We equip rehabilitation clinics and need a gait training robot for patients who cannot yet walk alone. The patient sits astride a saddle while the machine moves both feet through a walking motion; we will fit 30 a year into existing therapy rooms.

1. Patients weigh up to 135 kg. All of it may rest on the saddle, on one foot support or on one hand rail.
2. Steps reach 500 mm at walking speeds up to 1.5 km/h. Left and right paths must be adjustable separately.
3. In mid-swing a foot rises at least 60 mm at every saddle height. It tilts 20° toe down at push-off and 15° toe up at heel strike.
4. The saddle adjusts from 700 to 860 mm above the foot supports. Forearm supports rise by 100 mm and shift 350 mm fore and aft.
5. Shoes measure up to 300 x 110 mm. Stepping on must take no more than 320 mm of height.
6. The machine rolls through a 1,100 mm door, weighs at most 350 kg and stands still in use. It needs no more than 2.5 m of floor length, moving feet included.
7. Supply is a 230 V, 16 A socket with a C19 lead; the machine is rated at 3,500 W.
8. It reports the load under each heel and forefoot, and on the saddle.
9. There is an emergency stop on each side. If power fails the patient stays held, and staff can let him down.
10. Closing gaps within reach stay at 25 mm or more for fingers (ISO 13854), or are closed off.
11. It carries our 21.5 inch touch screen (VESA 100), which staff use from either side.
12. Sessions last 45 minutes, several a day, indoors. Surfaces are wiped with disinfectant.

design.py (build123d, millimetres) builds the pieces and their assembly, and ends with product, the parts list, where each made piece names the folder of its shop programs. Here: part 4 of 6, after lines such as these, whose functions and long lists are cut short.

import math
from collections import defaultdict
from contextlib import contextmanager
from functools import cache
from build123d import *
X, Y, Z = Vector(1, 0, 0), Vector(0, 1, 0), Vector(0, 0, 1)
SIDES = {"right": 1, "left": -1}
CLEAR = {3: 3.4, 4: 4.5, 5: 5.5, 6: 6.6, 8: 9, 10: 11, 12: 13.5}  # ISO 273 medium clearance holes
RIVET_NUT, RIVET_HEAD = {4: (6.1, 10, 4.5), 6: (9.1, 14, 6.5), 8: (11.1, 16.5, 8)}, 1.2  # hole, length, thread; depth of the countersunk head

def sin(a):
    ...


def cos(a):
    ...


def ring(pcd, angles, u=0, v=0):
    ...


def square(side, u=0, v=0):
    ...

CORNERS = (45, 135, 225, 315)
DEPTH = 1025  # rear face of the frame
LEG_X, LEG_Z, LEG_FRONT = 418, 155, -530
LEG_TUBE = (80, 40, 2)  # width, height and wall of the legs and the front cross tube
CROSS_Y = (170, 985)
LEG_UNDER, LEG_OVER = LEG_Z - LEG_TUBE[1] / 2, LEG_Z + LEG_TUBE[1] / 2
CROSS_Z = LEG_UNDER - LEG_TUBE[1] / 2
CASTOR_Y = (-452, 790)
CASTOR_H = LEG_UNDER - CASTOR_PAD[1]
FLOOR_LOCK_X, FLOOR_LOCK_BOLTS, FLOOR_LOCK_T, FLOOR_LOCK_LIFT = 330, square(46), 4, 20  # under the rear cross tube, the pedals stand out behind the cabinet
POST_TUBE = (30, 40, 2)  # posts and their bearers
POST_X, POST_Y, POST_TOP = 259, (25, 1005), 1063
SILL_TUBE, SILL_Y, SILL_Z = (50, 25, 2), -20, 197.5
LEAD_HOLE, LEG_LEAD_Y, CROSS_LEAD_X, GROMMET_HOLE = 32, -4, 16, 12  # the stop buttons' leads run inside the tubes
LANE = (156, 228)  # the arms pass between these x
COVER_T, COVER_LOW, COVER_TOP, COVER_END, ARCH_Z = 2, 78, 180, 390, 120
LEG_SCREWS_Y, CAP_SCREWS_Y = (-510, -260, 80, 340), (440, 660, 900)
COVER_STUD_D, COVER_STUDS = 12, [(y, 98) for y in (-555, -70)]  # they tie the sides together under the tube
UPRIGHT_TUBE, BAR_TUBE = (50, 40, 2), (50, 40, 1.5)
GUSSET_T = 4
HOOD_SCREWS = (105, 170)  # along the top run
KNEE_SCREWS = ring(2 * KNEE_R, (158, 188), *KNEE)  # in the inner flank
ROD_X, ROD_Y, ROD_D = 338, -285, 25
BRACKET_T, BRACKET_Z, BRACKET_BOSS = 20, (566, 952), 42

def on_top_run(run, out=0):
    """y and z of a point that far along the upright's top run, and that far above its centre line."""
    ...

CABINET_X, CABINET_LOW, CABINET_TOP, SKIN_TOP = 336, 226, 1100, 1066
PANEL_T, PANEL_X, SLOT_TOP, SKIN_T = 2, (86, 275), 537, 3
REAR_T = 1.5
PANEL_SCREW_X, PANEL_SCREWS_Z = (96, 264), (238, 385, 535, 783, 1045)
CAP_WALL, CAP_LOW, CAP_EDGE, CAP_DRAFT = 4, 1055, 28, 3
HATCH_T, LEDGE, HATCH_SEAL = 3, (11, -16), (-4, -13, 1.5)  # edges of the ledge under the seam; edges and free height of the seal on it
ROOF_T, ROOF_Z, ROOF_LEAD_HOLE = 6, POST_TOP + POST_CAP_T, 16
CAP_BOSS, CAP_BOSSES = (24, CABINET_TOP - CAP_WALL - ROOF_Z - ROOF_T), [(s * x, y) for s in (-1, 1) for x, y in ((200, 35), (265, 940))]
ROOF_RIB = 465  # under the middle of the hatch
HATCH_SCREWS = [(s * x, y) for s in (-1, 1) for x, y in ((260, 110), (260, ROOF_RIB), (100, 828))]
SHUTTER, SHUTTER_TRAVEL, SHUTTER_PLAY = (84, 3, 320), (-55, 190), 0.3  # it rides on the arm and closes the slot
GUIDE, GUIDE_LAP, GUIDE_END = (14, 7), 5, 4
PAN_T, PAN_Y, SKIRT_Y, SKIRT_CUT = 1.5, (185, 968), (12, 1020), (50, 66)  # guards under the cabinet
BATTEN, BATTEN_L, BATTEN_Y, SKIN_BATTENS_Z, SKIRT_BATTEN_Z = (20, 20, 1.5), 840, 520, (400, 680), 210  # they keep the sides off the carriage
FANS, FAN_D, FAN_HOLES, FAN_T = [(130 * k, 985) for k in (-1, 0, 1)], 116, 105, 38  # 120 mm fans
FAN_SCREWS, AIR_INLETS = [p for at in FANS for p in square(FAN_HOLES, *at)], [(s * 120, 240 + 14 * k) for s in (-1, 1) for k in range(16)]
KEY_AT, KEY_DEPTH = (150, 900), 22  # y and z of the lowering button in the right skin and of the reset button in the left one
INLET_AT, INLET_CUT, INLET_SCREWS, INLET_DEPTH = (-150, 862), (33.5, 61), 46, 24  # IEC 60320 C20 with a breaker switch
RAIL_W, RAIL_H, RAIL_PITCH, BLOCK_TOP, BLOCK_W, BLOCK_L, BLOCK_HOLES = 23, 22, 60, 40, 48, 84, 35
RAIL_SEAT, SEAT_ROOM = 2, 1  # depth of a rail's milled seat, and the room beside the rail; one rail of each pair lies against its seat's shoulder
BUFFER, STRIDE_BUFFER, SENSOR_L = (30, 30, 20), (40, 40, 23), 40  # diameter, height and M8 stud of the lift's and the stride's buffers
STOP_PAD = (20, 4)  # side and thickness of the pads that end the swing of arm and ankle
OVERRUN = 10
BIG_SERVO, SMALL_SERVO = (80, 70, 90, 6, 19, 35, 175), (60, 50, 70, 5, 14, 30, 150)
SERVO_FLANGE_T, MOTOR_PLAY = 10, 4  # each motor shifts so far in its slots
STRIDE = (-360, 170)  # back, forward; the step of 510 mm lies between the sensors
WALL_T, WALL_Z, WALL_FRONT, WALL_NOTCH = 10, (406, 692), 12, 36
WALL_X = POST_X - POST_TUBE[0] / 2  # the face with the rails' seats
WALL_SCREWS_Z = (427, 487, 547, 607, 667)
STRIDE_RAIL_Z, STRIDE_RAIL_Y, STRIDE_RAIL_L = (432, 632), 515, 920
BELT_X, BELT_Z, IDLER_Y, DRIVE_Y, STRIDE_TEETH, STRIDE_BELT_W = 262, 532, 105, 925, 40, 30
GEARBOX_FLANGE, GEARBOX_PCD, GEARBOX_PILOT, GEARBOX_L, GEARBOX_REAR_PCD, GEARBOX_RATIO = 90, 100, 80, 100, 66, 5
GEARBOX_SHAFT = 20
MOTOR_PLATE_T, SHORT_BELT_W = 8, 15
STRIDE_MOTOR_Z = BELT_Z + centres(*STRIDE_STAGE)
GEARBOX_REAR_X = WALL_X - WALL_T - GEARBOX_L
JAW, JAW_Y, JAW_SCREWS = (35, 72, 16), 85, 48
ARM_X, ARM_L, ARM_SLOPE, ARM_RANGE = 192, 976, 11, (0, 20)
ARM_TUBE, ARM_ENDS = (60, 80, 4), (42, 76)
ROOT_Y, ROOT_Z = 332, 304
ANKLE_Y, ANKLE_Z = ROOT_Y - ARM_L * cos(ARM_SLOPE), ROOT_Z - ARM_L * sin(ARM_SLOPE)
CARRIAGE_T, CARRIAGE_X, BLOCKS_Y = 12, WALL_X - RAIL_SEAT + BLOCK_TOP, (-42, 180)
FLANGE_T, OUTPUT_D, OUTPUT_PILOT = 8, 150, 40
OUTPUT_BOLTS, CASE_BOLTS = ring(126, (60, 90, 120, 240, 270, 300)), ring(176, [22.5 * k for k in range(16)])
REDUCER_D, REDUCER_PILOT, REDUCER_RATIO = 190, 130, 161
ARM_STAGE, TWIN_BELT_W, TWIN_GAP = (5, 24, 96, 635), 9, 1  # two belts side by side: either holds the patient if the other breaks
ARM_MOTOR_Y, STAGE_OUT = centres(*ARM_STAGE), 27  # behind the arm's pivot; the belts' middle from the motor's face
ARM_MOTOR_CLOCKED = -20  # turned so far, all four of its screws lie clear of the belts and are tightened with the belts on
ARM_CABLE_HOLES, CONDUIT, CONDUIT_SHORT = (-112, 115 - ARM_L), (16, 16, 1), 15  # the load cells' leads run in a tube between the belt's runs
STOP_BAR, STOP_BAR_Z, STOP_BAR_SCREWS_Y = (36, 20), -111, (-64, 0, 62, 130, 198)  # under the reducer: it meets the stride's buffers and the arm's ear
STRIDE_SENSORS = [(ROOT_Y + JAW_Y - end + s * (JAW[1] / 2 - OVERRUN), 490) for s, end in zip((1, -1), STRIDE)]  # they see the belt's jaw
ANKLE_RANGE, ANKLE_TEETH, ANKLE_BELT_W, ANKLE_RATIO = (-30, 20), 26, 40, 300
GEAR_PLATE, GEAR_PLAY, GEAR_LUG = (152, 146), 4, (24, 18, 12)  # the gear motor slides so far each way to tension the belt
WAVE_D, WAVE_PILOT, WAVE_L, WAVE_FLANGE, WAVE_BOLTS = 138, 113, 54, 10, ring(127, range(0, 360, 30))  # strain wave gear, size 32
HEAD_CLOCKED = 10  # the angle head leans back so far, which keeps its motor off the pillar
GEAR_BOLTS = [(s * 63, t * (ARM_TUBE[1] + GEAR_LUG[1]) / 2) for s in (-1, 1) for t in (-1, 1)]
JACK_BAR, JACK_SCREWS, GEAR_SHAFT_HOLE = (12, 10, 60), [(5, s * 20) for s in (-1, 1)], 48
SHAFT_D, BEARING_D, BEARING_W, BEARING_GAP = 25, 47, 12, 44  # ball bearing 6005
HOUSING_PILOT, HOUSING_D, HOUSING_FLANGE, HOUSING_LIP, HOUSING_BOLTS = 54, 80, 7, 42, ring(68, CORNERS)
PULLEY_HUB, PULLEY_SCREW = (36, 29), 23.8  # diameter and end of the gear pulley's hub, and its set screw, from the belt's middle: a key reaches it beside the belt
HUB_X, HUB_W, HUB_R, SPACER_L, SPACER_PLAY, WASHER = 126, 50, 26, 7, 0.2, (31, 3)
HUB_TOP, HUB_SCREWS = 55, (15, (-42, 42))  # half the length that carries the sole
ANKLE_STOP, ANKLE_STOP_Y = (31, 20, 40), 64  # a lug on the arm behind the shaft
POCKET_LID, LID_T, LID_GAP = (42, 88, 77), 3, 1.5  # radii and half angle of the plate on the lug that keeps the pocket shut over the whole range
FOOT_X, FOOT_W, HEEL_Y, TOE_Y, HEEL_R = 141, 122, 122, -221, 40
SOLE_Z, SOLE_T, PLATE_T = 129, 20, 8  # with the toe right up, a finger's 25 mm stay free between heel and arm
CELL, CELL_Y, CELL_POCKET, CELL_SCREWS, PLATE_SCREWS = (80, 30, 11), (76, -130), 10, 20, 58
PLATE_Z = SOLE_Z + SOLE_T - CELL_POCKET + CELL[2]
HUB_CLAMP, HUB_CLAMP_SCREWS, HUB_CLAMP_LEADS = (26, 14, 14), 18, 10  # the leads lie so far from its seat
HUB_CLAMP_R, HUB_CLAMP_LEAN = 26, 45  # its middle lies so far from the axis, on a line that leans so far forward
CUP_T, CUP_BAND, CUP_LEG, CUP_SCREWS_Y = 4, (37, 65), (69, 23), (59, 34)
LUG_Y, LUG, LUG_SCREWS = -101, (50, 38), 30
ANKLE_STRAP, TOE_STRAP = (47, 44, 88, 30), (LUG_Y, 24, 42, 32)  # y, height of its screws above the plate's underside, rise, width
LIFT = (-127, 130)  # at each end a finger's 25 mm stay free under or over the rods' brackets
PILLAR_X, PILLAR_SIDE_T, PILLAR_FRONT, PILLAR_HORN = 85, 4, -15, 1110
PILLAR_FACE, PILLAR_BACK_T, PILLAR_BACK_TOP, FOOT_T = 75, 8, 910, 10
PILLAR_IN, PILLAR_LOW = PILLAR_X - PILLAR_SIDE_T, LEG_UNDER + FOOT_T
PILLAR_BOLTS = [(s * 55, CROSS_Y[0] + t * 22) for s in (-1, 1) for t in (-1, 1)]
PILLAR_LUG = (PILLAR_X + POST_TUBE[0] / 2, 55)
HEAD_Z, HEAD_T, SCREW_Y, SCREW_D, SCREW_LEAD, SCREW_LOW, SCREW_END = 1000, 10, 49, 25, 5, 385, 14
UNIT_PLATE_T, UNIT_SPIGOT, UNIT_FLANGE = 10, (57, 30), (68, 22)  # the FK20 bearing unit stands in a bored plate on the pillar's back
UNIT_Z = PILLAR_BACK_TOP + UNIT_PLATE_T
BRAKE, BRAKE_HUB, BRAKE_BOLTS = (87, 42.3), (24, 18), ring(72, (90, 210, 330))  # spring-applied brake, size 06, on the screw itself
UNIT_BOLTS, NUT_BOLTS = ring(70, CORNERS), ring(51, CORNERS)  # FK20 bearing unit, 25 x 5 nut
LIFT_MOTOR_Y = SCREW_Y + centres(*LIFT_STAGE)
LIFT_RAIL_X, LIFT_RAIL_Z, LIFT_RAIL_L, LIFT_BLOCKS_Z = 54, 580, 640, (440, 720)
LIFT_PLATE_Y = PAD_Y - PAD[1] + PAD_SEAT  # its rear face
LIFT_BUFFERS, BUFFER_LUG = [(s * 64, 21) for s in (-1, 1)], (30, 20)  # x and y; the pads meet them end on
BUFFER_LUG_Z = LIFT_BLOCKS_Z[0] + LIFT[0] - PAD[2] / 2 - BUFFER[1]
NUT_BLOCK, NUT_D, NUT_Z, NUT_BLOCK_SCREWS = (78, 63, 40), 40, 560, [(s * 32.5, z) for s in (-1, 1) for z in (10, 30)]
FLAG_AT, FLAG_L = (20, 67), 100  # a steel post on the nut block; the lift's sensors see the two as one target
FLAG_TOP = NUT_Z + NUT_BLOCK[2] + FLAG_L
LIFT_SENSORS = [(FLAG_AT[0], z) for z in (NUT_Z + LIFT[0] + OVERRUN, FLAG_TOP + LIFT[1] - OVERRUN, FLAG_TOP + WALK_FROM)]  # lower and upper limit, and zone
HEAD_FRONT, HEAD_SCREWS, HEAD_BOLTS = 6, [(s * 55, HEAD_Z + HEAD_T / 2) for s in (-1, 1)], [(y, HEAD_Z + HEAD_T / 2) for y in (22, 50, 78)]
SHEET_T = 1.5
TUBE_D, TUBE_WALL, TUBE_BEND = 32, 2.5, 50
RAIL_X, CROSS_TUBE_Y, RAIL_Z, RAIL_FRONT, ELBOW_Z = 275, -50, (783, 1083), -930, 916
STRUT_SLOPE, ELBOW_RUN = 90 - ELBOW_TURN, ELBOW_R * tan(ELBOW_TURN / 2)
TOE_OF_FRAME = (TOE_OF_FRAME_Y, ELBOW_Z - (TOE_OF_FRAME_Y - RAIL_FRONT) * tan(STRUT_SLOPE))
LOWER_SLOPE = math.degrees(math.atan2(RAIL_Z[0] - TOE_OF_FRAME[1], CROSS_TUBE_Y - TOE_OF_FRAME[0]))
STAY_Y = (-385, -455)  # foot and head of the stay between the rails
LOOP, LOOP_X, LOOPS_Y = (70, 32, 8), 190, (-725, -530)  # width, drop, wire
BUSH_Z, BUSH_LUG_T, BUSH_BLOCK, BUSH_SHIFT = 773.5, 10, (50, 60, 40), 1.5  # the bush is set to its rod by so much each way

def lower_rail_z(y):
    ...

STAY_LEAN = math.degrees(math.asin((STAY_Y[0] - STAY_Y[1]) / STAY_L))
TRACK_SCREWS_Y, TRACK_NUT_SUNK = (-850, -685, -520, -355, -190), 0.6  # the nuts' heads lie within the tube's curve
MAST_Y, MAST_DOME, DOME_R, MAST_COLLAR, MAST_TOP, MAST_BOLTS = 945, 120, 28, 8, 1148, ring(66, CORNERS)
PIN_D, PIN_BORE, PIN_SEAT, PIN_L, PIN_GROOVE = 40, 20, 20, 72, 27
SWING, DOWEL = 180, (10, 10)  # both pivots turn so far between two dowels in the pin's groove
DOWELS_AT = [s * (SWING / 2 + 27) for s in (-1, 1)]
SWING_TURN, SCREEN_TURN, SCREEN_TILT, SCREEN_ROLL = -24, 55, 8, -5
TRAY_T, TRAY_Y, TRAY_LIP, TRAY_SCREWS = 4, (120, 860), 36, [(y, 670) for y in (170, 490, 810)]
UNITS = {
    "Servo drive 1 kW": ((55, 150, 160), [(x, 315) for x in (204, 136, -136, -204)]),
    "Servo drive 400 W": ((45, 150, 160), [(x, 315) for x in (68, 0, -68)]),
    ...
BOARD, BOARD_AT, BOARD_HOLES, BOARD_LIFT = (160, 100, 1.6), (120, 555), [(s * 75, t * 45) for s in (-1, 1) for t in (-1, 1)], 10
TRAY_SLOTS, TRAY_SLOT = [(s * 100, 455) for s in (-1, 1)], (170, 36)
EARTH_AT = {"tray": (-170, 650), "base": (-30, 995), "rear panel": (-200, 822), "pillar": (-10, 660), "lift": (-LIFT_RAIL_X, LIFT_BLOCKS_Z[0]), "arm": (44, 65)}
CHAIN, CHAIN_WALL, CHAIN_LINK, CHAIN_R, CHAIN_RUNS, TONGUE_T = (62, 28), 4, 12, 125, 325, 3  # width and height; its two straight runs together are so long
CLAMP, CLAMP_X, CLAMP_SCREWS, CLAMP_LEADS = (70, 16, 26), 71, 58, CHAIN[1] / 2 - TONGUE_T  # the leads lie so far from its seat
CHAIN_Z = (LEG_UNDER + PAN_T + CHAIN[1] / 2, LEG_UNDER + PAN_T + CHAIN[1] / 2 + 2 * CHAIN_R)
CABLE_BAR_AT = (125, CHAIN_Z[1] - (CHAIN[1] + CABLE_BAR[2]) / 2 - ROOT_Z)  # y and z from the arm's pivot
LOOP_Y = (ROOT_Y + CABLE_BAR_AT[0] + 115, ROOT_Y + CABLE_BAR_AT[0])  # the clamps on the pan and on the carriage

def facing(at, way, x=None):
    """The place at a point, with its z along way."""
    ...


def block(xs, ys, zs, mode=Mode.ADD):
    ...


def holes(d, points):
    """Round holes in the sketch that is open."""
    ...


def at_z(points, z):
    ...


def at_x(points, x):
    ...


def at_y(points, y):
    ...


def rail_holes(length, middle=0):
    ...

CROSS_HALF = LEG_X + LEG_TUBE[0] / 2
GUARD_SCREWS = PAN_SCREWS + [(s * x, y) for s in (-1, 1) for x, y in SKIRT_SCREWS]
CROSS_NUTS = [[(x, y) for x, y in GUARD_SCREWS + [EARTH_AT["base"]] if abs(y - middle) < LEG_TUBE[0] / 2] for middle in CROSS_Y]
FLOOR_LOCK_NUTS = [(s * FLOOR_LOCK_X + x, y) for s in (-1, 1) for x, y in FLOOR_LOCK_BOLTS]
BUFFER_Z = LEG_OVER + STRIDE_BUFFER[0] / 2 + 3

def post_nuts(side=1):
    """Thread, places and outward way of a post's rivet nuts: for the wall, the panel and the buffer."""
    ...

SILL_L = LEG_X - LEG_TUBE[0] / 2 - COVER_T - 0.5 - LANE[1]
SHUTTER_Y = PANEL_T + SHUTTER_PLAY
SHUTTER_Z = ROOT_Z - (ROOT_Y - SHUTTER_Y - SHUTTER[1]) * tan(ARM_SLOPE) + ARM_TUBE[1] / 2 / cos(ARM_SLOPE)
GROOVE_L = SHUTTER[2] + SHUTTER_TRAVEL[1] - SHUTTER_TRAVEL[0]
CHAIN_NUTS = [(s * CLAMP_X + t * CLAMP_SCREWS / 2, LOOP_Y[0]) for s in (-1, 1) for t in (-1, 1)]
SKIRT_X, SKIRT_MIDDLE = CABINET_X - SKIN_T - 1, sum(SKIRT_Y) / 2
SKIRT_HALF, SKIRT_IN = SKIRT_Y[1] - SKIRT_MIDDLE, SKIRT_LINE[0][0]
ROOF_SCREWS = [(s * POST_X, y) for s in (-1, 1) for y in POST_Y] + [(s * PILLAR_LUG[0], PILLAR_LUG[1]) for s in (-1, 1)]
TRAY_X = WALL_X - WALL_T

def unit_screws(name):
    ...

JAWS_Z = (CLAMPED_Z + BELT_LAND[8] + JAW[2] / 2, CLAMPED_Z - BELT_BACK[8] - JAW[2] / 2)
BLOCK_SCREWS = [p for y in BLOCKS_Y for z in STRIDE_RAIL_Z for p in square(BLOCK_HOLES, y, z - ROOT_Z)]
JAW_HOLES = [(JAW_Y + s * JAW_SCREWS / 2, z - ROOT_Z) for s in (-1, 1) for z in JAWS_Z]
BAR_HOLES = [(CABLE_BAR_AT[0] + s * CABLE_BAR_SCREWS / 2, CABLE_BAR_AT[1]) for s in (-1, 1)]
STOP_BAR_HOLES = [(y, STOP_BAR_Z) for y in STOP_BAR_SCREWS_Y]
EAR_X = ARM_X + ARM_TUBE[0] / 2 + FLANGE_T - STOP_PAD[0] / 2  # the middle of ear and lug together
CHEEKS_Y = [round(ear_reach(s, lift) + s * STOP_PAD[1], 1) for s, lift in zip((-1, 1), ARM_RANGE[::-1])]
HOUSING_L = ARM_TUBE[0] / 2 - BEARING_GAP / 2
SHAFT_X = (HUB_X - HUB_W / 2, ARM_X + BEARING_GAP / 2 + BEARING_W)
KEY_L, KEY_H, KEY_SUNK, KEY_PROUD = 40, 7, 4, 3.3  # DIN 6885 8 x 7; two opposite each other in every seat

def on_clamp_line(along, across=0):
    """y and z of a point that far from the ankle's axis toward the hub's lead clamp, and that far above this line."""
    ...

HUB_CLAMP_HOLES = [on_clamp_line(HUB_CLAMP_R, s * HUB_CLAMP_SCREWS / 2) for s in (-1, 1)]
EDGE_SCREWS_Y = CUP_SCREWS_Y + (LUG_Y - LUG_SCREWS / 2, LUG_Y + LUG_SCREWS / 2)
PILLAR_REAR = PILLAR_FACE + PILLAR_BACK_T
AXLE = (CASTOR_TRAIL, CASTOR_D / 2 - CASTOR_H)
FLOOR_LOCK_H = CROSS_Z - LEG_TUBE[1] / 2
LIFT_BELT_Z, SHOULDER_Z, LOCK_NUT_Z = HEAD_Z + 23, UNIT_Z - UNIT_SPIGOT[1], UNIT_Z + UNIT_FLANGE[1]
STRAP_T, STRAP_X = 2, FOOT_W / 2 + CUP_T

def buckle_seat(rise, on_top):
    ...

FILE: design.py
def make_fan():
    with BuildPart() as fan:
        with BuildSketch():
            RectangleRounded(120, 120, 6)
            Circle(FAN_D / 2, mode=Mode.SUBTRACT)
            Circle(22)
            with PolarLocations(38, 7):
                Rectangle(44, 5, rotation=20)
            holes(4, square(FAN_HOLES))
        extrude(amount=FAN_T)
    return fan.part


def make_mains_inlet():  # its flange seats on z = 0
    with BuildPart() as inlet:
        with BuildSketch():
            RectangleRounded(INLET_CUT[0] + 4, INLET_CUT[1] + 5, 3)
            SlotOverall(INLET_SCREWS + 10, 12)
            holes(CLEAR[3], [(s * INLET_SCREWS / 2, 0) for s in (-1, 1)])
        extrude(amount=3)
        with BuildSketch():
            RectangleRounded(INLET_CUT[0] - 0.4, INLET_CUT[1] - 0.4, 2)
        extrude(amount=-INLET_DEPTH)
        block((-14.5, 14.5), (-28, -7), (-18, 3), Mode.SUBTRACT)
        block((-11, 11), (8, 26), (3, 7))  # rocker
    return inlet.part


def make_earth_lug():
    with BuildPart() as lug:
        with BuildSketch():
            Circle(4.5)
            with Locations((0, -8)):
                Rectangle(5, 14)
            holes(CLEAR[4], [(0, 0)])
        extrude(amount=1)
    return lug.part


# ---------------------------------------------------------------- where each copy goes, in the order of assembly
PLACES, BODIES, JOINS, JOINTS, COUPLES, DRIVES, STOPS, FOLLOWERS, TOOLS = defaultdict(list), {"frame": []}, [], [], [], [], [], [], []
BENCHES, MOVING, BENDS = [[]], ["frame"], []
SCREW_KINDS = {"Cap": "ISO4762", "Button": "ISO7380", "Black": "ISO7380", "Countersunk": "ISO10642", "Set": "ISO4026"}


def copy(piece, at, body=None):
    PLACES[piece].append(at)
    name = f"{piece}-{len(PLACES[piece])}"
    BODIES.setdefault(body or MOVING[-1], []).append(name)
    return name


def step(names, *moves):
    """One step of the order; the moves lead from the place outward."""
    moves = [[round(v, 2) for v in m] for m in moves]
    length = math.hypot(*moves[0])
    way = {"path": moves} if len(moves) > 1 else {"from": [round(v / length, 5) for v in moves[0]], "travel": round(length, 1)}
    BENCHES[-1].append({"put": list(names), **way})
    return names


def fit(piece, at, *moves, body=None):
    return step([copy(piece, at, body)], *moves)[0]


def fit_all(piece, places, *moves):
    return step([copy(piece, at) for at in places], *moves)


def first(*names):
    BENCHES[-1].append({"put": list(names)})
    return names[0]


def wind(piece, at, how="wound"):
    BENCHES[-1].append({"put": [name := copy(piece, at)], "in_place": how})
    return name


def screws(kind, d, length, points, way, body=None, travel=0):
    """Screws whose heads look along way."""
    return step([copy(f"{kind} screw M{d}x{length}", facing(p, way), body) for p in points], way * (travel or length + 5))


def join(how, piece, *others):
    JOINS.extend([piece, other, how] for other in others)


def rivet_nuts(d, tube, points, way, travel=0):
    """Set after painting, with their heads flush in the wall that looks along way."""
    join("crimp", tube, *fit_all(f"Rivet nut M{d}", [facing(p, way) for p in points], way * (travel or RIVET_NUT[d][1] + 5)))


EARTH_LUGS = {}


def earth(name, at, length=8):
    """A ring terminal under a screw of its own, on masked metal; its tail points along -y of the place."""
    EARTH_LUGS[name] = at
    fit("Earth lug", at, way_of(at, 0, 0, 10))
    screws("Button", 4, length, [spot(at, 0, 0, 1)], way_of(at, 0, 0, 1))


def limit_sensors(places, depth, piece="Limit sensor"):
    """Screwed into a plate whose back lies that far behind their faces, and locked."""
    back = way_of(places[0], 0, 0, -1)
    fit_all(piece, places, back * 30)
    fit_all("Sensor nut", [facing(spot(at, 0, 0, -depth), back) for at in places], back * SENSOR_L)


def chain_end(s, k):
    """The fixed (0) or moving (1) end of a cable chain, and the clamp that holds its leads."""
    seat = Pos(s * CLAMP_X, LOOP_Y[k], CHAIN_Z[k] - CHAIN[1] / 2)
    fit("Chain end", seat, Z * 20)
    fit("Cable clamp", seat * Pos(0, 0, TONGUE_T) * Rot(0, 0, 90 - 90 * s), Z * 30)
    screws("Cap", 4, 40, spots(seat, [(t * CLAMP_SCREWS / 2, 0, TONGUE_T + CLAMP[2]) for t in (-1, 1)]), Z)


@contextmanager
def bench(name, *moves):
    """What is built aside first, and then goes in as one."""
    BENCHES.append([])
    yield
    steps = BENCHES.pop()
    BENCHES[-1].append({"group": name, "steps": steps})
    step(["@" + name], *moves)


@contextmanager
def moving(body):
    MOVING.append(body)
    yield
    MOVING.pop()


def joint(name, kind, on, at, axis, travel=None, **more):
    JOINTS.append({"name": name, "type": kind, "on": on, "moves": name, "at": list(at), "axis": list(axis), **({"range": list(travel)} if travel else {}), **more})
    return name


def spot(place, *point):
    return (place * Pos(*point)).position


def spots(place, points):
    return [spot(place, *p) for p in points]


def way_of(place, *direction):
    return spot(place, *direction) - place.position


def key_on(piece, at, bore, body, *moves, screw=(5, 6)):
    """A pulley on its keyed shaft, held by a set screw that ends below the teeth."""
    wheel = fit(piece, at, *moves, body=body)
    screws("Set", *screw, [spot(at, 0, bore / 2 + screw[1], 0)], way_of(at, 0, 1, 0), body, 60)
    return wheel


def stop_pad(holder, at):
    join("glue", holder, pad := fit("Stop pad", at, way_of(at, 0, 0, 10)))
    return pad


def servo(size, at, rotor, plate, *moves):
    """A servo behind a plate of that thickness, with its shaft on a joint of its own."""
    data, piece = (BIG_SERVO, "Big servo") if size == "big" else (SMALL_SERVO, "Small servo")
    joint(rotor, "hinge", MOVING[-1], at.position, way_of(at, 0, 0, 1))
    parts = step([copy(piece, at), copy(piece + " shaft", at, rotor)], *moves)
    bolts = ring(data[2], CORNERS)
    screws("Button", data[3], 5 * math.ceil((plate + SERVO_FLANGE_T + 7) / 5), spots(at, at_z(bolts, plate)), way_of(at, 0, 0, 1))
    for a, (x, y) in zip(CORNERS, bolts):
        aside = [X * math.copysign(100, spot(at, x, y, 0).X)] * (size == "small")
        fit(f"Lock nut M{data[3]}", at * Pos(x, y, -SERVO_FLANGE_T) * Rot(0, 0, a + 30) * Rot(180, 0, 0), way_of(at, 0, 0, -20), *aside)
    return parts


def guide(piece, at, length):
    """A profile rail in its seat, and its screws."""
    fit(piece, at, way_of(at, 0, 0, 100))
    screws("Cap", 6, 20, spots(at, [(x, 0, RAIL_H - 9) for x in rail_holes(length)]), way_of(at, 0, 0, 1))
    return at


def run_on(piece, rail, length, x, body, *then):
    """A block, which runs on from its rail's end."""
    fit(piece, rail * Pos(x, 0, 0), way_of(rail, (length + BLOCK_L) / 2 - x + 1, 0, 0), *then, body=body)

def weld_base():
    """MAG fillet welds."""
    front = first(copy("Front cross tube", Pos(0, CROSS_Y[0], CROSS_Z)))
    legs = fit_all("Leg tube", [Pos(s * LEG_X, 0, LEG_Z) for s in SIDES.values()], Z * 50)
    rear = fit("Rear cross tube", Pos(0, CROSS_Y[1], CROSS_Z), -Z * 50)
    nuts = [(8, front, at_z(PILLAR_BOLTS, LEG_UNDER), Z), *((4, tube, at_z(places, LEG_UNDER), Z) for tube, places in zip((front, rear), CROSS_NUTS))]
    nuts.append((8, rear, [(x, CROSS_Y[1] + y, FLOOR_LOCK_H) for x, y in FLOOR_LOCK_NUTS], -Z))
    sills = []
    for leg, s in zip(legs, SIDES.values()):
        out = X * s
        join("weld", leg, front, rear, *fit_all("Castor pad", [Pos(s * LEG_X, y, CASTOR_H) for y in CASTOR_Y], -Z * 30))
        bearer = fit("Bearer", Pos(s * POST_X, 0, LEG_Z), Z * 50)
        places = [Pos(s * POST_X, y, 0) * Rot(0, 0, 180 * k) for k, y in enumerate(POST_Y)]
        posts = [fit("Right post" if hand > 0 else "Left post", at, Z * 50) for at, hand in zip(places, (s, -s))]
        join("weld", bearer, front, rear, *posts)
        for post, at, hand in zip(posts, places, (s, -s)):
            join("weld", post, fit("Post cap", Pos(spot(at, 0, 0, POST_TOP)), Z * 30))
            nuts += [(d, post, spots(at, points), way_of(at, *way)) for d, points, way in post_nuts(hand)]
        sills.append(fit("Side sill", Pos(s * (LANE[1] + SILL_L / 2), SILL_Y, SILL_Z), -Y * 60))
        join("weld", posts[0], sills[-1])
        gussets = fit_all("Gusset", [Pos(s * LEG_X + t * (UPRIGHT_TUBE[0] + GUSSET_T) / 2, 0, 0) for t in (-1, 1)], Z * 50)
        upright, bar = fit("Upright", Pos(s * LEG_X, 0, 0), Z * 120), fit("Side bar", Pos(s * LEG_X, 0, 0), out * 100)
        brackets = fit_all("Rod bracket", [Pos(s * ROD_X, ROD_Y, z) * Rot(0, 90 - 90 * s, 0) for z in BRACKET_Z], -out * 40)
        join("weld", leg, bar, *gussets)
        join("weld", upright, bar, *gussets, *brackets)
        nuts += [(4, leg, [(s * LEG_X + t * LEG_TUBE[0] / 2, y, LEG_Z) for y in LEG_SCREWS_Y + CAP_SCREWS_Y], X * t) for t in (-1, 1)]
        nuts.append((4, upright, [(s * (LEG_X + UPRIGHT_TUBE[0] / 2), *on_top_run(run)) for run in HOOD_SCREWS], out))
        nuts.append((4, upright, at_x(KNEE_SCREWS, s * (LEG_X - UPRIGHT_TUBE[0] / 2)), -out))
    for row in nuts:
        rivet_nuts(*row)
    for sill, s in zip(sills, SIDES.values()):
        join("glue", sill, fit("Sill cover", Pos(0, 0, SILL_Z + (SILL_TUBE[1] + PAN_T) / 2) * Rot(0, 90 - 90 * s, 0), Z * 20))
    return legs, rear


def finish_legs(legs, rear):
    fit_all("Grommet", [facing((s * CROSS_LEAD_X, CROSS_Y[0] + LEG_TUBE[0] / 2, CROSS_Z), Y) for s in SIDES.values()], Y * 15)
    for leg, (side, s) in zip(legs, SIDES.items()):
        out, middle, half = X * s, Pos(s * LEG_X, 0, 0), LEG_TUBE[0] / 2
        for y, turn in zip(CASTOR_Y, (45 if s < 0 else 90, 90)):
            at = Pos(s * LEG_X, y, CASTOR_H) * Rot(0, 0, turn)
            axle = at * facing((AXLE[0], 0, AXLE[1]), Y)
            name = f"{side} {'front' if y < 0 else 'rear'} castor"
            joint(name, "hinge", "frame", at.position, Z)
            joint(name + " wheel", "hinge", name, axle.position, way_of(axle, 0, 0, 1))
            step([copy("Castor stem", at), copy("Castor fork", at, name), copy("Castor wheel", axle, name + " wheel"), copy("Castor tyre", axle, name + " wheel")], -Z * 30)
        at, name = Pos(s * FLOOR_LOCK_X, CROSS_Y[1], FLOOR_LOCK_H), f"{side} floor lock"
        joint(name, "slide", "frame", at.position, Z, (0, FLOOR_LOCK_LIFT), holds_by=step([copy("Floor lock", at), copy("Floor lock foot", at, name)], -Z * 30))
        screws("Cap", 8, 20, spots(at, at_z(FLOOR_LOCK_BOLTS, -FLOOR_LOCK_T)), -Z)
        join("press", leg, fit("Tube plug", facing((s * LEG_X, DEPTH, LEG_Z), Y, X), Y * 30))
        join("press", rear, fit("Cross tube plug", facing((s * CROSS_HALF, CROSS_Y[1], CROSS_Z), out, Y), out * 30))
        with bench(f"{side} leg cover", out * 100):  # TIG corner welds, ground flush
            outer = first(copy("Outer leg side", Pos(s * (LEG_X + half + COVER_T / 2), 0, 0)))
            join("weld", outer, fit("Front leg top", middle, -out * 30), fit("Rear leg top", middle, -out * 30))
            join("weld", outer, *fit_all("Cover stud", [facing(p, out) for p in at_x(COVER_STUDS, s * (LEG_X - half))], -out * 30))
        fit("Inner leg side", Pos(s * (LEG_X - half - COVER_T / 2), 0, 0), Z * 140, -Y * 1050)
        fit("Leg cap", middle, Z * 110, out * 100)
        for t in (-1, 1):
            screws("Button", 4, 12, [(s * LEG_X + t * (half + COVER_T), y, LEG_Z) for y in LEG_SCREWS_Y + CAP_SCREWS_Y], X * t)
        screws("Button", 4, 12, at_x(COVER_STUDS, s * (LEG_X - half - COVER_T)), -out)


def fit_guards():
    rivet_nuts(4, fit("Belly pan", Pos(0, 0, LEG_UNDER), Z * 60), at_z(CHAIN_NUTS, LEG_UNDER + PAN_T), Z)
    for side, s in SIDES.items():
        chain_end(s, 0)
        at = Pos(0, SKIRT_MIDDLE, LEG_UNDER) * Rot(0, 0, 90 - 90 * s)
        with bench(f"{side} skirt", Z * 120):
            skirt = first(copy("Skirt", at))
            dx, dy = SKIRT_CUT
            ends = [facing((SKIRT_IN + dx / 2 - 1, t * (SKIRT_HALF - dy / 2 - 1), PAN_T), (t * dy, dx, 0), (-dx, t * dy, 0)) for t in (-1, 1)]
            join("weld", skirt, *fit_all("Skirt corner", [at * end for end in ends], Z * 30))
            join("weld", skirt, fit("Batten", at * Pos(SKIRT_X - PAN_T - BATTEN[0] / 2, 0, SKIRT_BATTEN_Z - LEG_UNDER), Z * 60))
    screws("Button", 4, 12, at_z(GUARD_SCREWS, LEG_UNDER + PAN_T), Z)
    earth("base", Pos(*EARTH_AT["base"], LEG_UNDER), 12)


def stride_drive(side, s):
    """Servo, short belt 2:1, planetary gearbox 5:1 and the long belt, on one side wall."""
    out, stride = X * s, f"{side} stride"
    joint(stride, "slide", "frame", (s * CARRIAGE_X, ROOT_Y, BELT_Z), -Y, STRIDE)
    wheel, idler, gear_in, rotor = (f"{stride} {part}" for part in ("pulley", "idler", "gearbox", "motor"))
    first(copy("Side wall" if s > 0 else "Left side wall", Pos(s * (WALL_X - WALL_T / 2), 0, 0)))
    for z in STRIDE_RAIL_Z:
        rail = guide("Stride rail", facing((s * (WALL_X - RAIL_SEAT), STRIDE_RAIL_Y, z), out, Y), STRIDE_RAIL_L)
        for y in BLOCKS_Y:
            run_on("Stride block", rail, STRIDE_RAIL_L, ROOT_Y + y - STRIDE_RAIL_Y, stride, out * 80)
    limit_sensors([facing((s * (WALL_X + 1), y, z), out) for y, z in STRIDE_SENSORS], WALL_T + 1)
    at = facing((s * BELT_X, IDLER_Y, BELT_Z), out, Y)
    joint(idler, "hinge", "frame", at.position, X)
    idler_wheel = step([copy("Idler hub", at), copy("Idler wheel", at, idler)], out * 40)[1]
    fit("Washer M10", facing((s * TRAY_X, IDLER_Y, BELT_Z), -out), -out * 20)
    screws("Cap", 10, 30, [(s * (TRAY_X - 2), IDLER_Y, BELT_Z)], -out)
    box = facing((s * TRAY_X, DRIVE_Y, BELT_Z), out, Y)
    for name in (wheel, gear_in):
        joint(name, "hinge", "frame", box.position, X)
    _, output, shaft = step([copy("Stride gearbox", box), copy("Gearbox output", box, wheel), copy("Gearbox input", box, gear_in)], -out * 50)
    screws("Cap", 6, 20, spots(box, at_z(ring(GEARBOX_PCD, CORNERS), -10)), -out)
    drive_wheel = key_on("Stride pulley", box * Pos(0, 0, BELT_X - TRAY_X), GEARBOX_SHAFT, wheel, out * 40)
    long_belt = wind("Stride belt", at)
    fit("Motor plate", Pos(s * (GEARBOX_REAR_X - MOTOR_PLATE_T / 2), DRIVE_Y, BELT_Z), -out * 40)
    screws("Button", 6, 16, spots(box, at_z(ring(GEARBOX_REAR_PCD, CORNERS), -GEARBOX_L - MOTOR_PLATE_T)), -out)
    face = facing((s * GEARBOX_REAR_X, DRIVE_Y, STRIDE_MOTOR_Z), -out, Z)
    motor = servo("big", face, rotor, MOTOR_PLATE_T, out * 45)
    small = key_on("Motor pulley", face * Pos(0, 0, STAGE_OUT), 19, rotor, -out * 30)
    large = key_on("Gearbox pulley", box * Pos(0, 0, -GEARBOX_L - STAGE_OUT), 19, gear_in, -out * 30)
    short = wind("Stride motor belt", face * Pos(0, 0, STAGE_OUT) * Rot(0, 0, 180))
    with moving(stride):
        jaw, bar, arm = arm_drive(side, s)
    COUPLES.extend([
        {"follows": wheel, "drive": stride, "ratio": -360 / (8 * STRIDE_TEETH), "between": [drive_wheel, jaw], "belt": long_belt},
        {"follows": idler, "drive": wheel, "between": [idler_wheel, drive_wheel], "belt": long_belt},
        {"follows": gear_in, "drive": wheel, "ratio": GEARBOX_RATIO, "between": [shaft, output], "unit": True},
        {"follows": rotor, "drive": gear_in, "between": [small, large], "belt": short}])
    # 3.18 N m rated and 9.5 peak at 3000 rpm, efficiency 0.92; the belt limits the peak
    DRIVES.append({"joint": stride, "by": motor, "rated": 570, "peak": 1200, "speed": 1400, "brake": True})
    return bar, arm


def arm_drive(side, s):
    """Servo, twin belts 24:96 and cycloidal reducer 161:1, on the carriage."""
    out, arm, skin = X * s, f"{side} arm", s * (CARRIAGE_X + CARRIAGE_T)
    hub = facing((s * CARRIAGE_X, ROOT_Y, ROOT_Z), out, Y)
    on_skin = lambda points: [(skin, ROOT_Y + y, ROOT_Z + z) for y, z in points]
    joint(arm, "hinge", MOVING[-1], (s * ARM_X, ROOT_Y, ROOT_Z), -X, ARM_RANGE)
    gear_in, rotor = joint(f"{arm} reducer", "hinge", MOVING[-1], hub.position, X), f"{arm} motor"
    with bench(f"{side} carriage", out * 80):
        first(copy("Carriage" if s > 0 else "Left carriage", Pos(s * (CARRIAGE_X + CARRIAGE_T / 2), ROOT_Y, ROOT_Z)))
        _, flange, quill = step([copy("Reducer case", hub), copy("Reducer output", Pos(hub.position) * Rot(ARM_SLOPE, 0, 0) * facing((0, 0, 0), out, Y), arm), copy("Reducer input", hub, gear_in)], -out * 50)
        screws("Countersunk", 8, 25, on_skin(CASE_BOLTS), out)
        jaws = [fit("Belt jaw", Pos(s * (CARRIAGE_X - JAW[0] / 2), ROOT_Y + JAW_Y, z) * Rot(0, 0, 90 - 90 * s), -out * 20) for z in JAWS_Z]
        screws("Cap", 6, 25, on_skin(JAW_HOLES), out)
        fit("Cable bar", Pos(s * CARRIAGE_X, ROOT_Y + CABLE_BAR_AT[0], ROOT_Z + CABLE_BAR_AT[1]) * Rot(0, 0, 90 - 90 * s), -out * 20)
        screws("Cap", 5, 20, on_skin(BAR_HOLES), out)
        chain_end(s, 1)
        bar = fit("Stop bar", Pos(s * CARRIAGE_X, ROOT_Y, ROOT_Z + STOP_BAR_Z) * Rot(0, 90 - 90 * s, 0), -out * 20)
        screws("Cap", 8, 30, on_skin(STOP_BAR_HOLES), out)
        pads = [stop_pad(bar, facing((s * EAR_X, ROOT_Y + y, ROOT_Z + STOP_BAR_Z), way, X)) for y, way in zip(CHEEKS_Y, (Y, -Y))]
    screws("Cap", 6, 20, on_skin(BLOCK_SCREWS), out)
    tube, lug = build_arm(side, s)
    STOPS.extend({"joint": arm, "at": end, "between": [lug, pad]} for end, pad in zip(ARM_RANGE[::-1], pads))
    face = facing((s * CARRIAGE_X, ROOT_Y + ARM_MOTOR_Y, ROOT_Z), out, Z) * Rot(0, 0, s * ARM_MOTOR_CLOCKED)
    motor = servo("big", face, rotor, CARRIAGE_T, -out * 45)
    small = key_on("Arm motor pulley", face * Pos(0, 0, STAGE_OUT), 19, rotor, out * 30)
    large = key_on("Reducer pulley", hub * Pos(0, 0, STAGE_OUT), 19, gear_in, out * 30)
    bands = [wind("Arm belt", facing(spot(face, 0, 0, STAGE_OUT + t * (TWIN_BELT_W + TWIN_GAP) / 2), out, -Y)) for t in (-1, 1)]
    COUPLES.append({"follows": gear_in, "drive": arm, "ratio": REDUCER_RATIO, "between": [quill, flange], "unit": True})
    COUPLES.extend({"follows": rotor, "drive": gear_in, "between": [small, large], "belt": band} for band in bands)
    # 3.18 N m x 644 at efficiency 0.8 lifts the patient on one forefoot cell, 1637 N m at most; 6000 rpm unloaded; the reducer limits the peak
    DRIVES.append({"joint": arm, "by": motor, "rated": 1638, "peak": 2500, "speed": 55, "brake": True})
    return jaws[0], bar, tube


def arm_frame(s):
    return Pos(s * ARM_X, ROOT_Y, ROOT_Z) * Rot(ARM_SLOPE, 0, 0)


def build_arm(side, s):
    out, arm, ankle, gear = X * s, f"{side} arm", f"{side} ankle", f"{side} ankle motor"
    level = arm_frame(s)
    root, half = level * Rot(0, 90 - 90 * s, 0), ARM_TUBE[0] / 2
    along, up = way_of(level, 0, 1, 0), way_of(level, 0, 0, 1)
    axle = lambda x, way=out: facing((s * x, ANKLE_Y, ANKLE_Z), way, Z)
    joint(ankle, "hinge", arm, axle(ARM_X).position, -X, ANKLE_RANGE)

    def keys(x):
        for turn, way in ((0, Z), (180, -Z)):
            fit("Key", axle(x) * Rot(0, 0, turn) * Pos(SHAFT_D / 2 - KEY_SUNK, 0, 0), way * 10)

    with moving(arm):
        with bench(arm, -out * 60):
            tube = first(copy("Arm tube", root))
            seat = level * Rot(0, 0, 90 - 90 * s) * Pos(half, 0, 0)
            flange = fit("Root flange", seat, out * 30)
            join("weld", flange, ear := fit("Stop lug", seat, -out * 30))
            lugs = fit_all("Flange lug", [root * Pos(-half, y, z) for y, z in GEAR_BOLTS if y > 0], -out * 30)
            ribs = fit_all("Root rib", [root * Pos(-half, y, z) * Rot(180 * (z < 0), 0, 0) for y, z in GEAR_BOLTS if y < 0], -out * 70)
            join("weld", flange, *ribs)  # the toes of the seams at the ribs and at the flange's front edge are ground
            jack, stop = root * Pos(-half, -GEAR_PLATE[0] / 2 - GEAR_PLAY, 0), root * Pos(-half, ANKLE_STOP_Y - ARM_L, 0)
            join("weld", tube, flange, *lugs, *ribs, fit("Jack bar", jack, -out * 30), stop_lug := fit("Ankle stop", stop, -out * 30))
            join("weld", stop_lug, fit("Pocket lid", root * Pos(HUB_X + HUB_W / 2 + LID_GAP - ARM_X, -ARM_L, 0), -out * 40))
            lane = ARM_TUBE[2] + CONDUIT[0] / 2 - half
            with bench(f"{side} conduit", along * ARM_L):
                conduit = first(copy("Lead conduit", root * Pos(lane, sum(ARM_CABLE_HOLES) / 2, 0)))
                for t, y in zip((1, -1), ARM_CABLE_HOLES):
                    join("press", conduit, fit("Conduit bush", facing(spot(root, lane, y - t * CONDUIT_SHORT, 0), along * t, X), along * t * 15))
            join("glue", tube, conduit)
            middle = spot(stop, STOP_PAD[0] / 2 - ANKLE_STOP[0], 0, 0)
            pads = [stop_pad(stop_lug, facing(middle + way * ANKLE_STOP[2] / 2, way, X)) for way in (-up, up)]
            for piece, y in zip(("Arm grommet", "Arm gland"), ARM_CABLE_HOLES):
                fit(piece, facing(spot(root, -half, y, 0), -out, up), -out * 15)
            # No shaft is in yet: the belt is drawn through the tube, and each pulley is laid into its loop where that is pulled out of the tube's end.
            pivot = facing(level.position, out, -up * s)
            drive_wheel = fit("Ankle gear pulley", pivot, out * 3.75, along * 120, body=gear)
            wheel = fit("Ankle pulley", axle(ARM_X, X), -along * 80, body=ankle)
            band = wind("Ankle belt", facing(level.position, out, -along), "threaded")
            with moving(ankle), bench(f"{side} ankle shaft", -out * 140):
                first(copy("Ankle shaft", axle(SHAFT_X[0])))
                keys(ARM_X)
            for t in (-1, 1):
                seat = facing(spot(level, s * t * half, -ARM_L, 0), out * t, up)
                with bench(f"{side} {('inner', 'outer')[t > 0]} ankle bearing", out * t * 90):
                    housing = first(copy("Bearing housing", seat))
                    rings = step([copy("Bearing outer ring", seat * Pos(0, 0, -HOUSING_L)), copy("Bearing inner ring", seat * Pos(0, 0, -HOUSING_L), ankle)], -out * t * 20)
                    join("press", housing, rings[0])
                screws("Button", 5, 12, spots(seat, at_z(HOUSING_BOLTS, HOUSING_FLANGE)), out * t)
            with moving(ankle):
                fit("Hub spacer", axle(HUB_X + HUB_W / 2), -out * 75)
                keys(HUB_X)
                hub = fit("Ankle hub" if s > 0 else "Left ankle hub", Pos(s * HUB_X, ANKLE_Y, ANKLE_Z), -out * 70)
                for x, way in zip(SHAFT_X, (-out, out)):
                    fit("End washer", axle(x, way), way * 10)
                    screws("Button", 6, 16, [spot(axle(x, way), 0, 0, WASHER[1])], way)
                cheek = Pos(s * (HUB_X - HUB_W / 2), ANKLE_Y, ANKLE_Z)
                fit("Hub clamp", facing(spot(cheek, 0, *on_clamp_line(HUB_CLAMP_R)), -out, (0, *on_clamp_line(0, 1))), -out * 20)
                screws("Button", 4, 20, spots(cheek, at_x(HUB_CLAMP_HOLES, -s * HUB_CLAMP[2])), -out)
        screws("Cap", 12, 25, spots(root, at_x(OUTPUT_BOLTS, half)), -out, travel=110)
        box = facing(spot(root, -half - FLANGE_T, 0, 0), out, up)
        joint(gear, "hinge", arm, box.position, -X)
        with bench(f"{side} ankle gear motor", -out * 80):
            first(copy("Gear flange", root * Pos(-half, 0, 0)))
            _, motor, output = step([copy("Ankle gearbox", box), copy("Ankle motor", box * Rot(0, 0, -s * HEAD_CLOCKED)), copy("Ankle gear output", box, gear)], -out * 70)
            screws("Countersunk", 5, 16, spots(box, at_z(WAVE_BOLTS, FLANGE_T)), out)
            earth(arm, facing(spot(level, -s * (half + FLANGE_T), *EARTH_AT["arm"]), -out, along * s))
        screws("Set", 4, 4, [spot(pivot, 0, SHAFT_D / 2 + 4, -PULLEY_SCREW)], along, gear, 90)
        fit_all("Washer M8", [facing(p, -out) for p in spots(root, at_x(GEAR_BOLTS, -half - FLANGE_T))], -out * 130)
        screws("Cap", 8, 20, spots(root, at_x(GEAR_BOLTS, -half - FLANGE_T - 1.6)), -out, travel=130)
        screws("Set", 6, 20, spots(jack, [(-x, GEAR_PLAY - 20, z) for x, z in JACK_SCREWS]), -along)
        join("glue", tube, fit("Arm cap", facing(spot(level, 0, -ARM_L - ARM_ENDS[0], 0), -along, X), -along * 10))
    STOPS.extend({"joint": ankle, "at": end, "between": [hub, pad]} for end, pad in zip(ANKLE_RANGE, pads))
    COUPLES.append({"follows": gear, "drive": ankle, "between": [drive_wheel, wheel], "belt": band})
    DRIVES.append({"joint": ankle, "by": [motor, output], "rated": 265, "peak": 280, "speed": 120, "brake": True})
    return tube, ear


def mount_foot_drive(side, s):
    """Wall, carriage and arm are built up on the bench, and lowered between the posts."""
    stride = f"{side} stride"
    buffers = [fit("Stride buffer", facing(Vector(s * POST_X, y, BUFFER_Z) + way * POST_TUBE[1] / 2, way), way * (STRIDE_BUFFER[2] + 4), Z * 60) for y, way in zip(POST_Y, (Y, -Y))]
    with bench(f"{side} foot drive", Z * 1050):
        bar, arm = stride_drive(side, s)
    screws("Cap", 6, 25, [(s * TRAY_X, y, z) for y in POST_Y for z in WALL_SCREWS_Z], -X * s)
    STOPS.extend({"joint": stride, "at": end, "between": [bar, buffer]} for end, buffer in zip(STRIDE[::-1], buffers))
    return arm


def build_foot(side, s):
    out, foot = X * s, Pos(s * FOOT_X, ANKLE_Y, ANKLE_Z)
    sole, plate = foot * Pos(0, 0, SOLE_Z), foot * Pos(0, 0, PLATE_Z)
    with moving(f"{side} ankle"):
        fit("Sole", sole, Z * 30)
        screws("Cap", 8, 25, [(s * HUB_X + t * HUB_SCREWS[0], ANKLE_Y + y, ANKLE_Z + SOLE_Z + SOLE_T - CELL_POCKET) for t in (-1, 1) for y in HUB_SCREWS[1]], Z)
        fit_all("Foot load cell", [sole * Pos(0, y, SOLE_T - CELL_POCKET) for y in CELL_Y], Z * 30)
        screws("Cap", 5, 12, spots(sole, [(t * CELL_SCREWS / 2, y, SOLE_T - CELL_POCKET + 5) for t in (-1, 1) for y in CELL_Y]), Z)
        with bench(f"{side} footplate", Z * 40):
            tread = first(copy("Footplate", plate))
            fit("Heel cup", plate, Z * 30)
            for t in (-1, 1):
                fit("Strap lug", plate * Pos(t * (FOOT_W + CUP_T) / 2, LUG_Y, 0), X * t * 20)
                screws("Button", 4, 12, spots(plate, [(t * STRAP_X, y, PLATE_T / 2) for y in EDGE_SCREWS_Y]), X * t)
        screws("Countersunk", 8, 16, spots(plate, [(t * PLATE_SCREWS / 2, y, PLATE_T) for t in (-1, 1) for y in CELL_Y]), Z)
        for piece, (y, z, rise, _) in (("Ankle", ANKLE_STRAP), ("Toe", TOE_STRAP)):
            at = plate * Pos(0, y, z) * Rot(0, 0, 90 - 90 * s)
            seat = at * buckle_seat(rise, piece == "Toe")
            step([copy(f"{piece} strap", at), copy(f"{piece} buckle", seat), copy(f"{piece} buckle lever", seat)], Z * 60)
            for t in (-1, 1):
                screws("Button", 4, 6, [spot(plate, t * (STRAP_X + STRAP_T), y, z)], X * t)
    TOOLS.append({"on": tread, "at": list(spot(plate, 0, CELL_Y[1], PLATE_T)), "payload_kg": 135})


def build_tray():
    top = WALL_Z[1]
    with bench("electrics", Z * 500):
        first(copy("Tray", Pos()))
        for name, (_, places) in UNITS.items():
            fit_all(name, [Pos(x, y, top) for x, y in places], Z * 30)
            screws("Button", 4, 6, at_z(unit_screws(name), top + 2), Z)
        earth("tray", Pos(*EARTH_AT["tray"], top), 6)
        fit_all("Edge trim", [Pos(x, y, top) for x, y in TRAY_SLOTS], Z * 15)
        board = Pos(*BOARD_AT, top + BOARD_LIFT)
        fit_all("Board spacer", [board * Pos(x, y, -BOARD_LIFT) for x, y in BOARD_HOLES], Z * 20)
        fit("Sensor board", board, Z * 20)
        screws("Button", 3, 6, spots(board, at_z(BOARD_HOLES, BOARD[2])), Z)
    for s in SIDES.values():
        screws("Button", 4, 14, at_x(TRAY_SCREWS, s * WALL_X), X * s)

def build_pillar():
    axis = Pos(0, SCREW_Y, 0)
    unit, top = axis * Pos(0, 0, UNIT_Z), axis * Pos(0, 0, HEAD_Z)
    joint("lift", "slide", "frame", (0, LIFT_PLATE_Y, NUT_Z), Z, LIFT, after={f"{side} stride": STRIDE[1] - OVERRUN for side in SIDES})
    joint("lift screw", "hinge", "frame", unit.position, Z)
    with bench("pillar", -Y * 250, Z * 1000):
        foot = first(copy("Pillar foot", Pos(0, 0, LEG_UNDER)))
        back = fit("Pillar back", Pos(0, PILLAR_FACE, 0), Z * 30)
        sides = [fit("Pillar side", Pos(s * (PILLAR_X - PILLAR_SIDE_T / 2), 0, 0), X * s * 30) for s in SIDES.values()]
        shelf, sill = fit("Bearing plate", axis * Pos(0, 0, PILLAR_BACK_TOP), Y * 120), fit("Middle sill", Pos(0, SILL_Y, SILL_Z), -Y * 60)
        join("weld", back, foot, shelf)
        for plate, s, (x, y) in zip(sides, SIDES.values(), LIFT_BUFFERS[::-1]):
            lugs = fit("Post cap", Pos(s * PILLAR_LUG[0], PILLAR_LUG[1], POST_TOP), X * s * 30), fit("Buffer lug", Pos(x, y, BUFFER_LUG_Z), -Y * 60)
            join("weld", plate, foot, back, shelf, sill, *lugs, fit("Panel strip", Pos(s * PANEL_SCREW_X[0], PANEL_T, 0), X * s * 30))
        rails = [guide("Lift rail", facing((s * LIFT_RAIL_X, PILLAR_FACE + RAIL_SEAT, LIFT_RAIL_Z), -Y, -Z), LIFT_RAIL_L) for s in SIDES.values()]

        def blocks(z):
            for rail in rails:
                run_on("Lift block", rail, LIFT_RAIL_L, LIFT_RAIL_Z - z, "lift", -X * rail.position.X, Z * 120, -Y * 120)

        blocks(LIFT_BLOCKS_Z[1])
        *limits, zone = [facing(p, -Y) for p in at_y(LIFT_SENSORS, PILLAR_FACE - 1)]
        limit_sensors(limits, PILLAR_BACK_T + 1)
        limit_sensors([zone], PILLAR_BACK_T + 1, "Zone sensor")
        earth("pillar", facing(*at_y([EARTH_AT["pillar"]], PILLAR_REAR), Y, -X))
        with bench("lift screw set", -Z * 126, -Y * 120):
            first(screw := copy("Ball screw", axis * Pos(0, 0, SHOULDER_Z), "lift screw"), nut := copy("Ball nut", axis * Pos(0, 0, NUT_Z), "lift"))
            with moving("lift"):
                fit("Nut block", axis * Pos(0, 0, NUT_Z), Z * 520)
                screws("Cap", 6, 20, spots(axis, at_z(NUT_BOLTS, NUT_Z - 10)), -Z)
                fit("Sensor flag", Pos(*FLAG_AT, FLAG_TOP - FLAG_L), Z * 15)
        blocks(LIFT_BLOCKS_Z[0])
        buffers = [fit_all("Buffer", [facing(p, way) for p in at_z(LIFT_BUFFERS, z)], way * (BUFFER[2] + 4), -Y * 100)[0] for z, way in ((BUFFER_LUG_Z, Z), (PILLAR_BACK_TOP, -Z))]
        step([copy("Screw bearing unit", unit), copy("Screw bearing rings", unit, "lift screw")], Z * 160)
        screws("Cap", 6, 30, spots(unit, at_z(UNIT_BOLTS, UNIT_FLANGE[1])), Z)
        fit("Screw lock nut", axis * Pos(0, 0, LOCK_NUT_Z), Z * 100, body="lift screw")
        with bench("pillar head", Z * 160):
            first(copy("Pillar head", Pos(0, 0, HEAD_Z)))
            step([copy("Screw brake", top), copy("Screw brake hub", top, "lift screw")], -Z * 30)
            screws("Cap", 4, 50, spots(top, at_z(BRAKE_BOLTS, -BRAKE[1])), -Z)
        for s in SIDES.values():
            screws("Cap", 5, 16, at_x(HEAD_BOLTS, s * PILLAR_X), X * s)
        join("snap", screw, fit("Circlip", top, Z * 50, body="lift screw"))
        face = facing((0, LIFT_MOTOR_Y, HEAD_Z), Z, Y)
        motor = servo("small", face, "lift motor", HEAD_T, -Z * 40)
        small = key_on("Lift motor pulley", face * Pos(0, 0, LIFT_BELT_Z - HEAD_Z), 14, "lift motor", Z * 30, screw=(4, 4))
        large = key_on("Lift screw pulley", axis * Pos(0, 0, LIFT_BELT_Z), SCREW_END, "lift screw", Z * 100)
        band = wind("Lift belt", facing((0, LIFT_MOTOR_Y, LIFT_BELT_Z), Z, -Y))
        fit("Head guard", Pos(), -Y * 40)
        screws("Button", 4, 8, at_y(HEAD_SCREWS, HEAD_FRONT - SHEET_T), -Y)
    fit_all("Cap screw M8x30", [Pos(x, y, PILLAR_LOW) for x, y in PILLAR_BOLTS], Z * 70, Y * DEPTH)
    COUPLES.extend([{"follows": "lift screw", "drive": "lift", "ratio": -360 / SCREW_LEAD, "between": [screw, nut], "unit": True},
                    {"follows": "lift motor", "drive": "lift screw", "between": [small, large], "belt": band}])
    # 1.27 N m x 48 / 18 on a 5 mm lead, efficiency 0.85, against 1700 N of patient, saddle and rails.
    # These turn the screw back with 1.2 N m; its own brake holds 4 N m without belt or motor. It is lifted only while a key is held and the motor feels the load.
    DRIVES.append({"joint": "lift", "by": motor, "rated": 3600, "peak": 8000, "speed": 20, "brake": True})
    return buffers


def pivot_pin(holder, at):
    """A pin with the two dowels that end its swing."""
    pin = fit("Pivot pin", at, way_of(at, 0, 0, 30))
    for a in DOWELS_AT:
        way = way_of(at, cos(a), sin(a), 0)
        join("press", pin, fit("Dowel", facing(spot(at, 0, 0, PIN_GROOVE) + way * (PIN_D / 2 - 0.4 - DOWEL[1]), way), way * 20))
    join("press", holder, pin)
    return pin


def close_cabinet(arms):
    for (side, s), arm in zip(SIDES.items(), arms):
        with bench(f"{side} skin", Z * 900):
            skin = first(copy(f"{side.title()} skin", Pos()))
            join("glue", skin, *fit_all("Batten", [Pos(s * (CABINET_X - SKIN_T - BATTEN[0] / 2), BATTEN_Y, z) for z in SKIN_BATTENS_Z], -X * s * 40))
            seat = facing((s * CABINET_X, *KEY_AT), X * s)
            button = joint("lowering button" if s > 0 else "reset button", "slide", "frame", seat.position, -X * s, (0, 3))
            step([copy("Push button", seat), copy("Push button cap", seat, button)], X * s * 30)
            fit("Push button nut", seat * Pos(0, 0, -SKIN_T), -X * s * 30)
        name, at = f"{side} shutter", Pos(s * ARM_X, SHUTTER_Y, SHUTTER_Z)
        with bench(f"{side} front panel", Z * 900):
            panel = first(copy("Front panel", Pos(0, PANEL_T / 2, 0) * Rot(0, 0, 90 - 90 * s)))
            shutter = fit("Slot shutter", at, Y * 20, body=name)
            guides = fit_all("Shutter guide", [at * Pos(t * SHUTTER[0] / 2, -SHUTTER_PLAY, SHUTTER_TRAVEL[0] + GROOVE_L / 2) * Rot(0, 90 - 90 * t, 0) for t in (-1, 1)], Y * 20)
            join("glue", panel, *guides)
            join("glue", brush := fit("Slot brush", Pos(s * ARM_X, PANEL_T + GUIDE[1], 0), Y * 20), *guides)
        BENDS.append([brush, arm])
        joint(name, "slide", "frame", at.position, Z, SHUTTER_TRAVEL)
        STOPS.extend({"joint": name, "at": end, "between": [shutter, guides[0]]} for end in SHUTTER_TRAVEL)
        FOLLOWERS.append({"joint": name, "between": [shutter, arm], "toward": -1})
        screws("Black", 4, 16, [(s * PANEL_SCREW_X[1], 0, z) for z in PANEL_SCREWS_Z], -Y)
        screws("Black", 4, 8, [(s * PANEL_SCREW_X[0], 0, z) for z in PANEL_SCREWS_Z[:4]], -Y)
    top = ROOF_Z + ROOF_T
    fit("Roof plate", Pos(0, 0, ROOF_Z), Z * 50)
    screws("Cap", 6, 16, at_z(ROOF_SCREWS, top), Z)
    fit("Roof grommet", facing((0, MAST_Y, ROOF_Z), -Z), -Z * 15)
    with bench("cabinet top", Z * 70):
        cap = first(copy("Top cap", Pos()))
        join("glue", cap, *fit_all("Cap boss", [Pos(x, y, top) for x, y in CAP_BOSSES], -Z * 60))
        join("glue", cap, ledge := fit("Hatch ledge", Pos(0, 0, CABINET_TOP - 2 * CAP_WALL), -Z * 60))
        join("glue", ledge, fit("Hatch seal", Pos(0, 0, CABINET_TOP - CAP_WALL), Z * 20))
    for x, y in CAP_BOSSES:
        step([copy("Button screw M5x20", facing((x, y, ROOF_Z), -Z))], -Z * 100, X * (math.copysign(120, x) - x))
    with bench("hatch", Z * 40):
        hatch = first(copy("Top hatch", Pos(0, 0, CABINET_TOP - HATCH_T)))
        join("glue", hatch, *fit_all("Hatch boss", [Pos(x, y, top) for x, y in HATCH_SCREWS + [(0, ROOF_RIB)]], -Z * 30))
    screws("Countersunk", 4, 30, at_z(HATCH_SCREWS, CABINET_TOP), Z)
    with bench("mast", Z * 40):
        foot = first(copy("Mast foot", Pos(0, MAST_Y, top)))
        pin = pivot_pin(foot, Pos(0, MAST_Y, MAST_TOP) * Rot(0, 0, SWING_TURN + 90 + SWING / 2))
    screws("Cap", 6, 20, [(x, MAST_Y + y, ROOF_Z) for x, y in MAST_BOLTS], -Z, travel=60)
    rear = DEPTH + SKIN_T
    with bench("rear panel", -Z * 14, Y * 60):
        first(copy("Rear panel", Pos(0, rear, 0)))
        fit_all("Fan", [facing(p, -Y, X) for p in at_y(FANS, rear)], -Y * 20)
        screws("Button", 4, 12, at_y(FAN_SCREWS, rear + REAR_T), Y)
        fit("Mains inlet", facing((INLET_AT[0], rear + REAR_T, INLET_AT[1]), Y, -X), Y * 30)
        ears = [(INLET_AT[0] + s * INLET_SCREWS / 2, INLET_AT[1]) for s in (-1, 1)]
        screws("Button", 3, 8, at_y(ears, rear + REAR_T + 3), Y)
        fit_all("Nut M3", [facing(p, -Y, Z) for p in at_y(ears, rear)], -Y * 30)
        stud = facing(*at_y([EARTH_AT["rear panel"]], rear + REAR_T), Y)
        screws("Button", 4, 8, [stud.position], Y)
        EARTH_LUGS["rear panel"] = facing(spot(stud, 0, 0, -REAR_T), -Y, X)
        fit("Earth lug", EARTH_LUGS["rear panel"], -Y * 15)
        fit("Nut M4", EARTH_LUGS["rear panel"] * Pos(0, 0, 1), -Y * 15)
    screws("Black", 4, 16, [(s * PANEL_SCREW_X[1], rear + REAR_T, z) for s in (-1, 1) for z in PANEL_SCREWS_Z], Y)
    return pin


def weld_side_frame(side, s):
    """TIG welds, polished; the jig holds both cross tubes on mandrels, at the cores' distance."""
    out, flip = X * s, Rot(0, 90 - 90 * s, 0)
    tilted = Pos(0, CROSS_TUBE_Y, RAIL_Z[0]) * Rot(LOWER_SLOPE, 0, 0)
    rearward, toe = way_of(tilted, 0, 1, 0), Vector(s * RAIL_X, *TOE_OF_FRAME)
    bow = first(copy("Lower bow", tilted * flip))
    sleeve = fit("Rail sleeve", facing((s * RAIL_X, ROD_Y, lower_rail_z(ROD_Y)), rearward), -rearward * 50)
    lower = fit("Lower rail", facing(toe, rearward, -X), -rearward * 50)
    lean = Vector(0, -sin(STAY_LEAN), cos(STAY_LEAN))
    stay = fit("Rail stay", facing((s * RAIL_X, STAY_Y[0], lower_rail_z(STAY_Y[0])), lean, X), lean * 30)
    top = fit(f"{side.title()} top rail", Pos(0, 0, RAIL_Z[1]), lean * 30)
    elbow = fit("Rail elbow", Pos(s * RAIL_X, RAIL_FRONT, ELBOW_Z + ELBOW_RUN), out * 40)
    strut = fit("Rail strut", facing(toe, (0, -cos(STRUT_SLOPE), sin(STRUT_SLOPE)), X), out * 40)
    lug = fit("Bush lug", Pos(s * ROD_X, ROD_Y, BUSH_Z) * flip, out * 30)
    under = [z - TUBE_D / 2 for z in RAIL_Z]
    loops = fit_all("Belt loop", [Pos(s * LOOP_X, CROSS_TUBE_Y, z) for z in under] + [Pos(s * RAIL_X, y, under[1]) * Rot(0, 0, 90) for y in LOOPS_Y], -Z * 15, out * 60)
    join("weld", sleeve, bow, lower, lug)
    join("weld", lower, stay, strut)
    join("weld", elbow, top, strut)
    join("weld", top, stay, *loops[1:])
    join("weld", bow, loops[0])
    rivet_nuts(4, top, [(s * RAIL_X, y, RAIL_Z[1] + TUBE_D / 2 - TRACK_NUT_SUNK) for y in TRACK_SCREWS_Y], Z)
    return bow, top
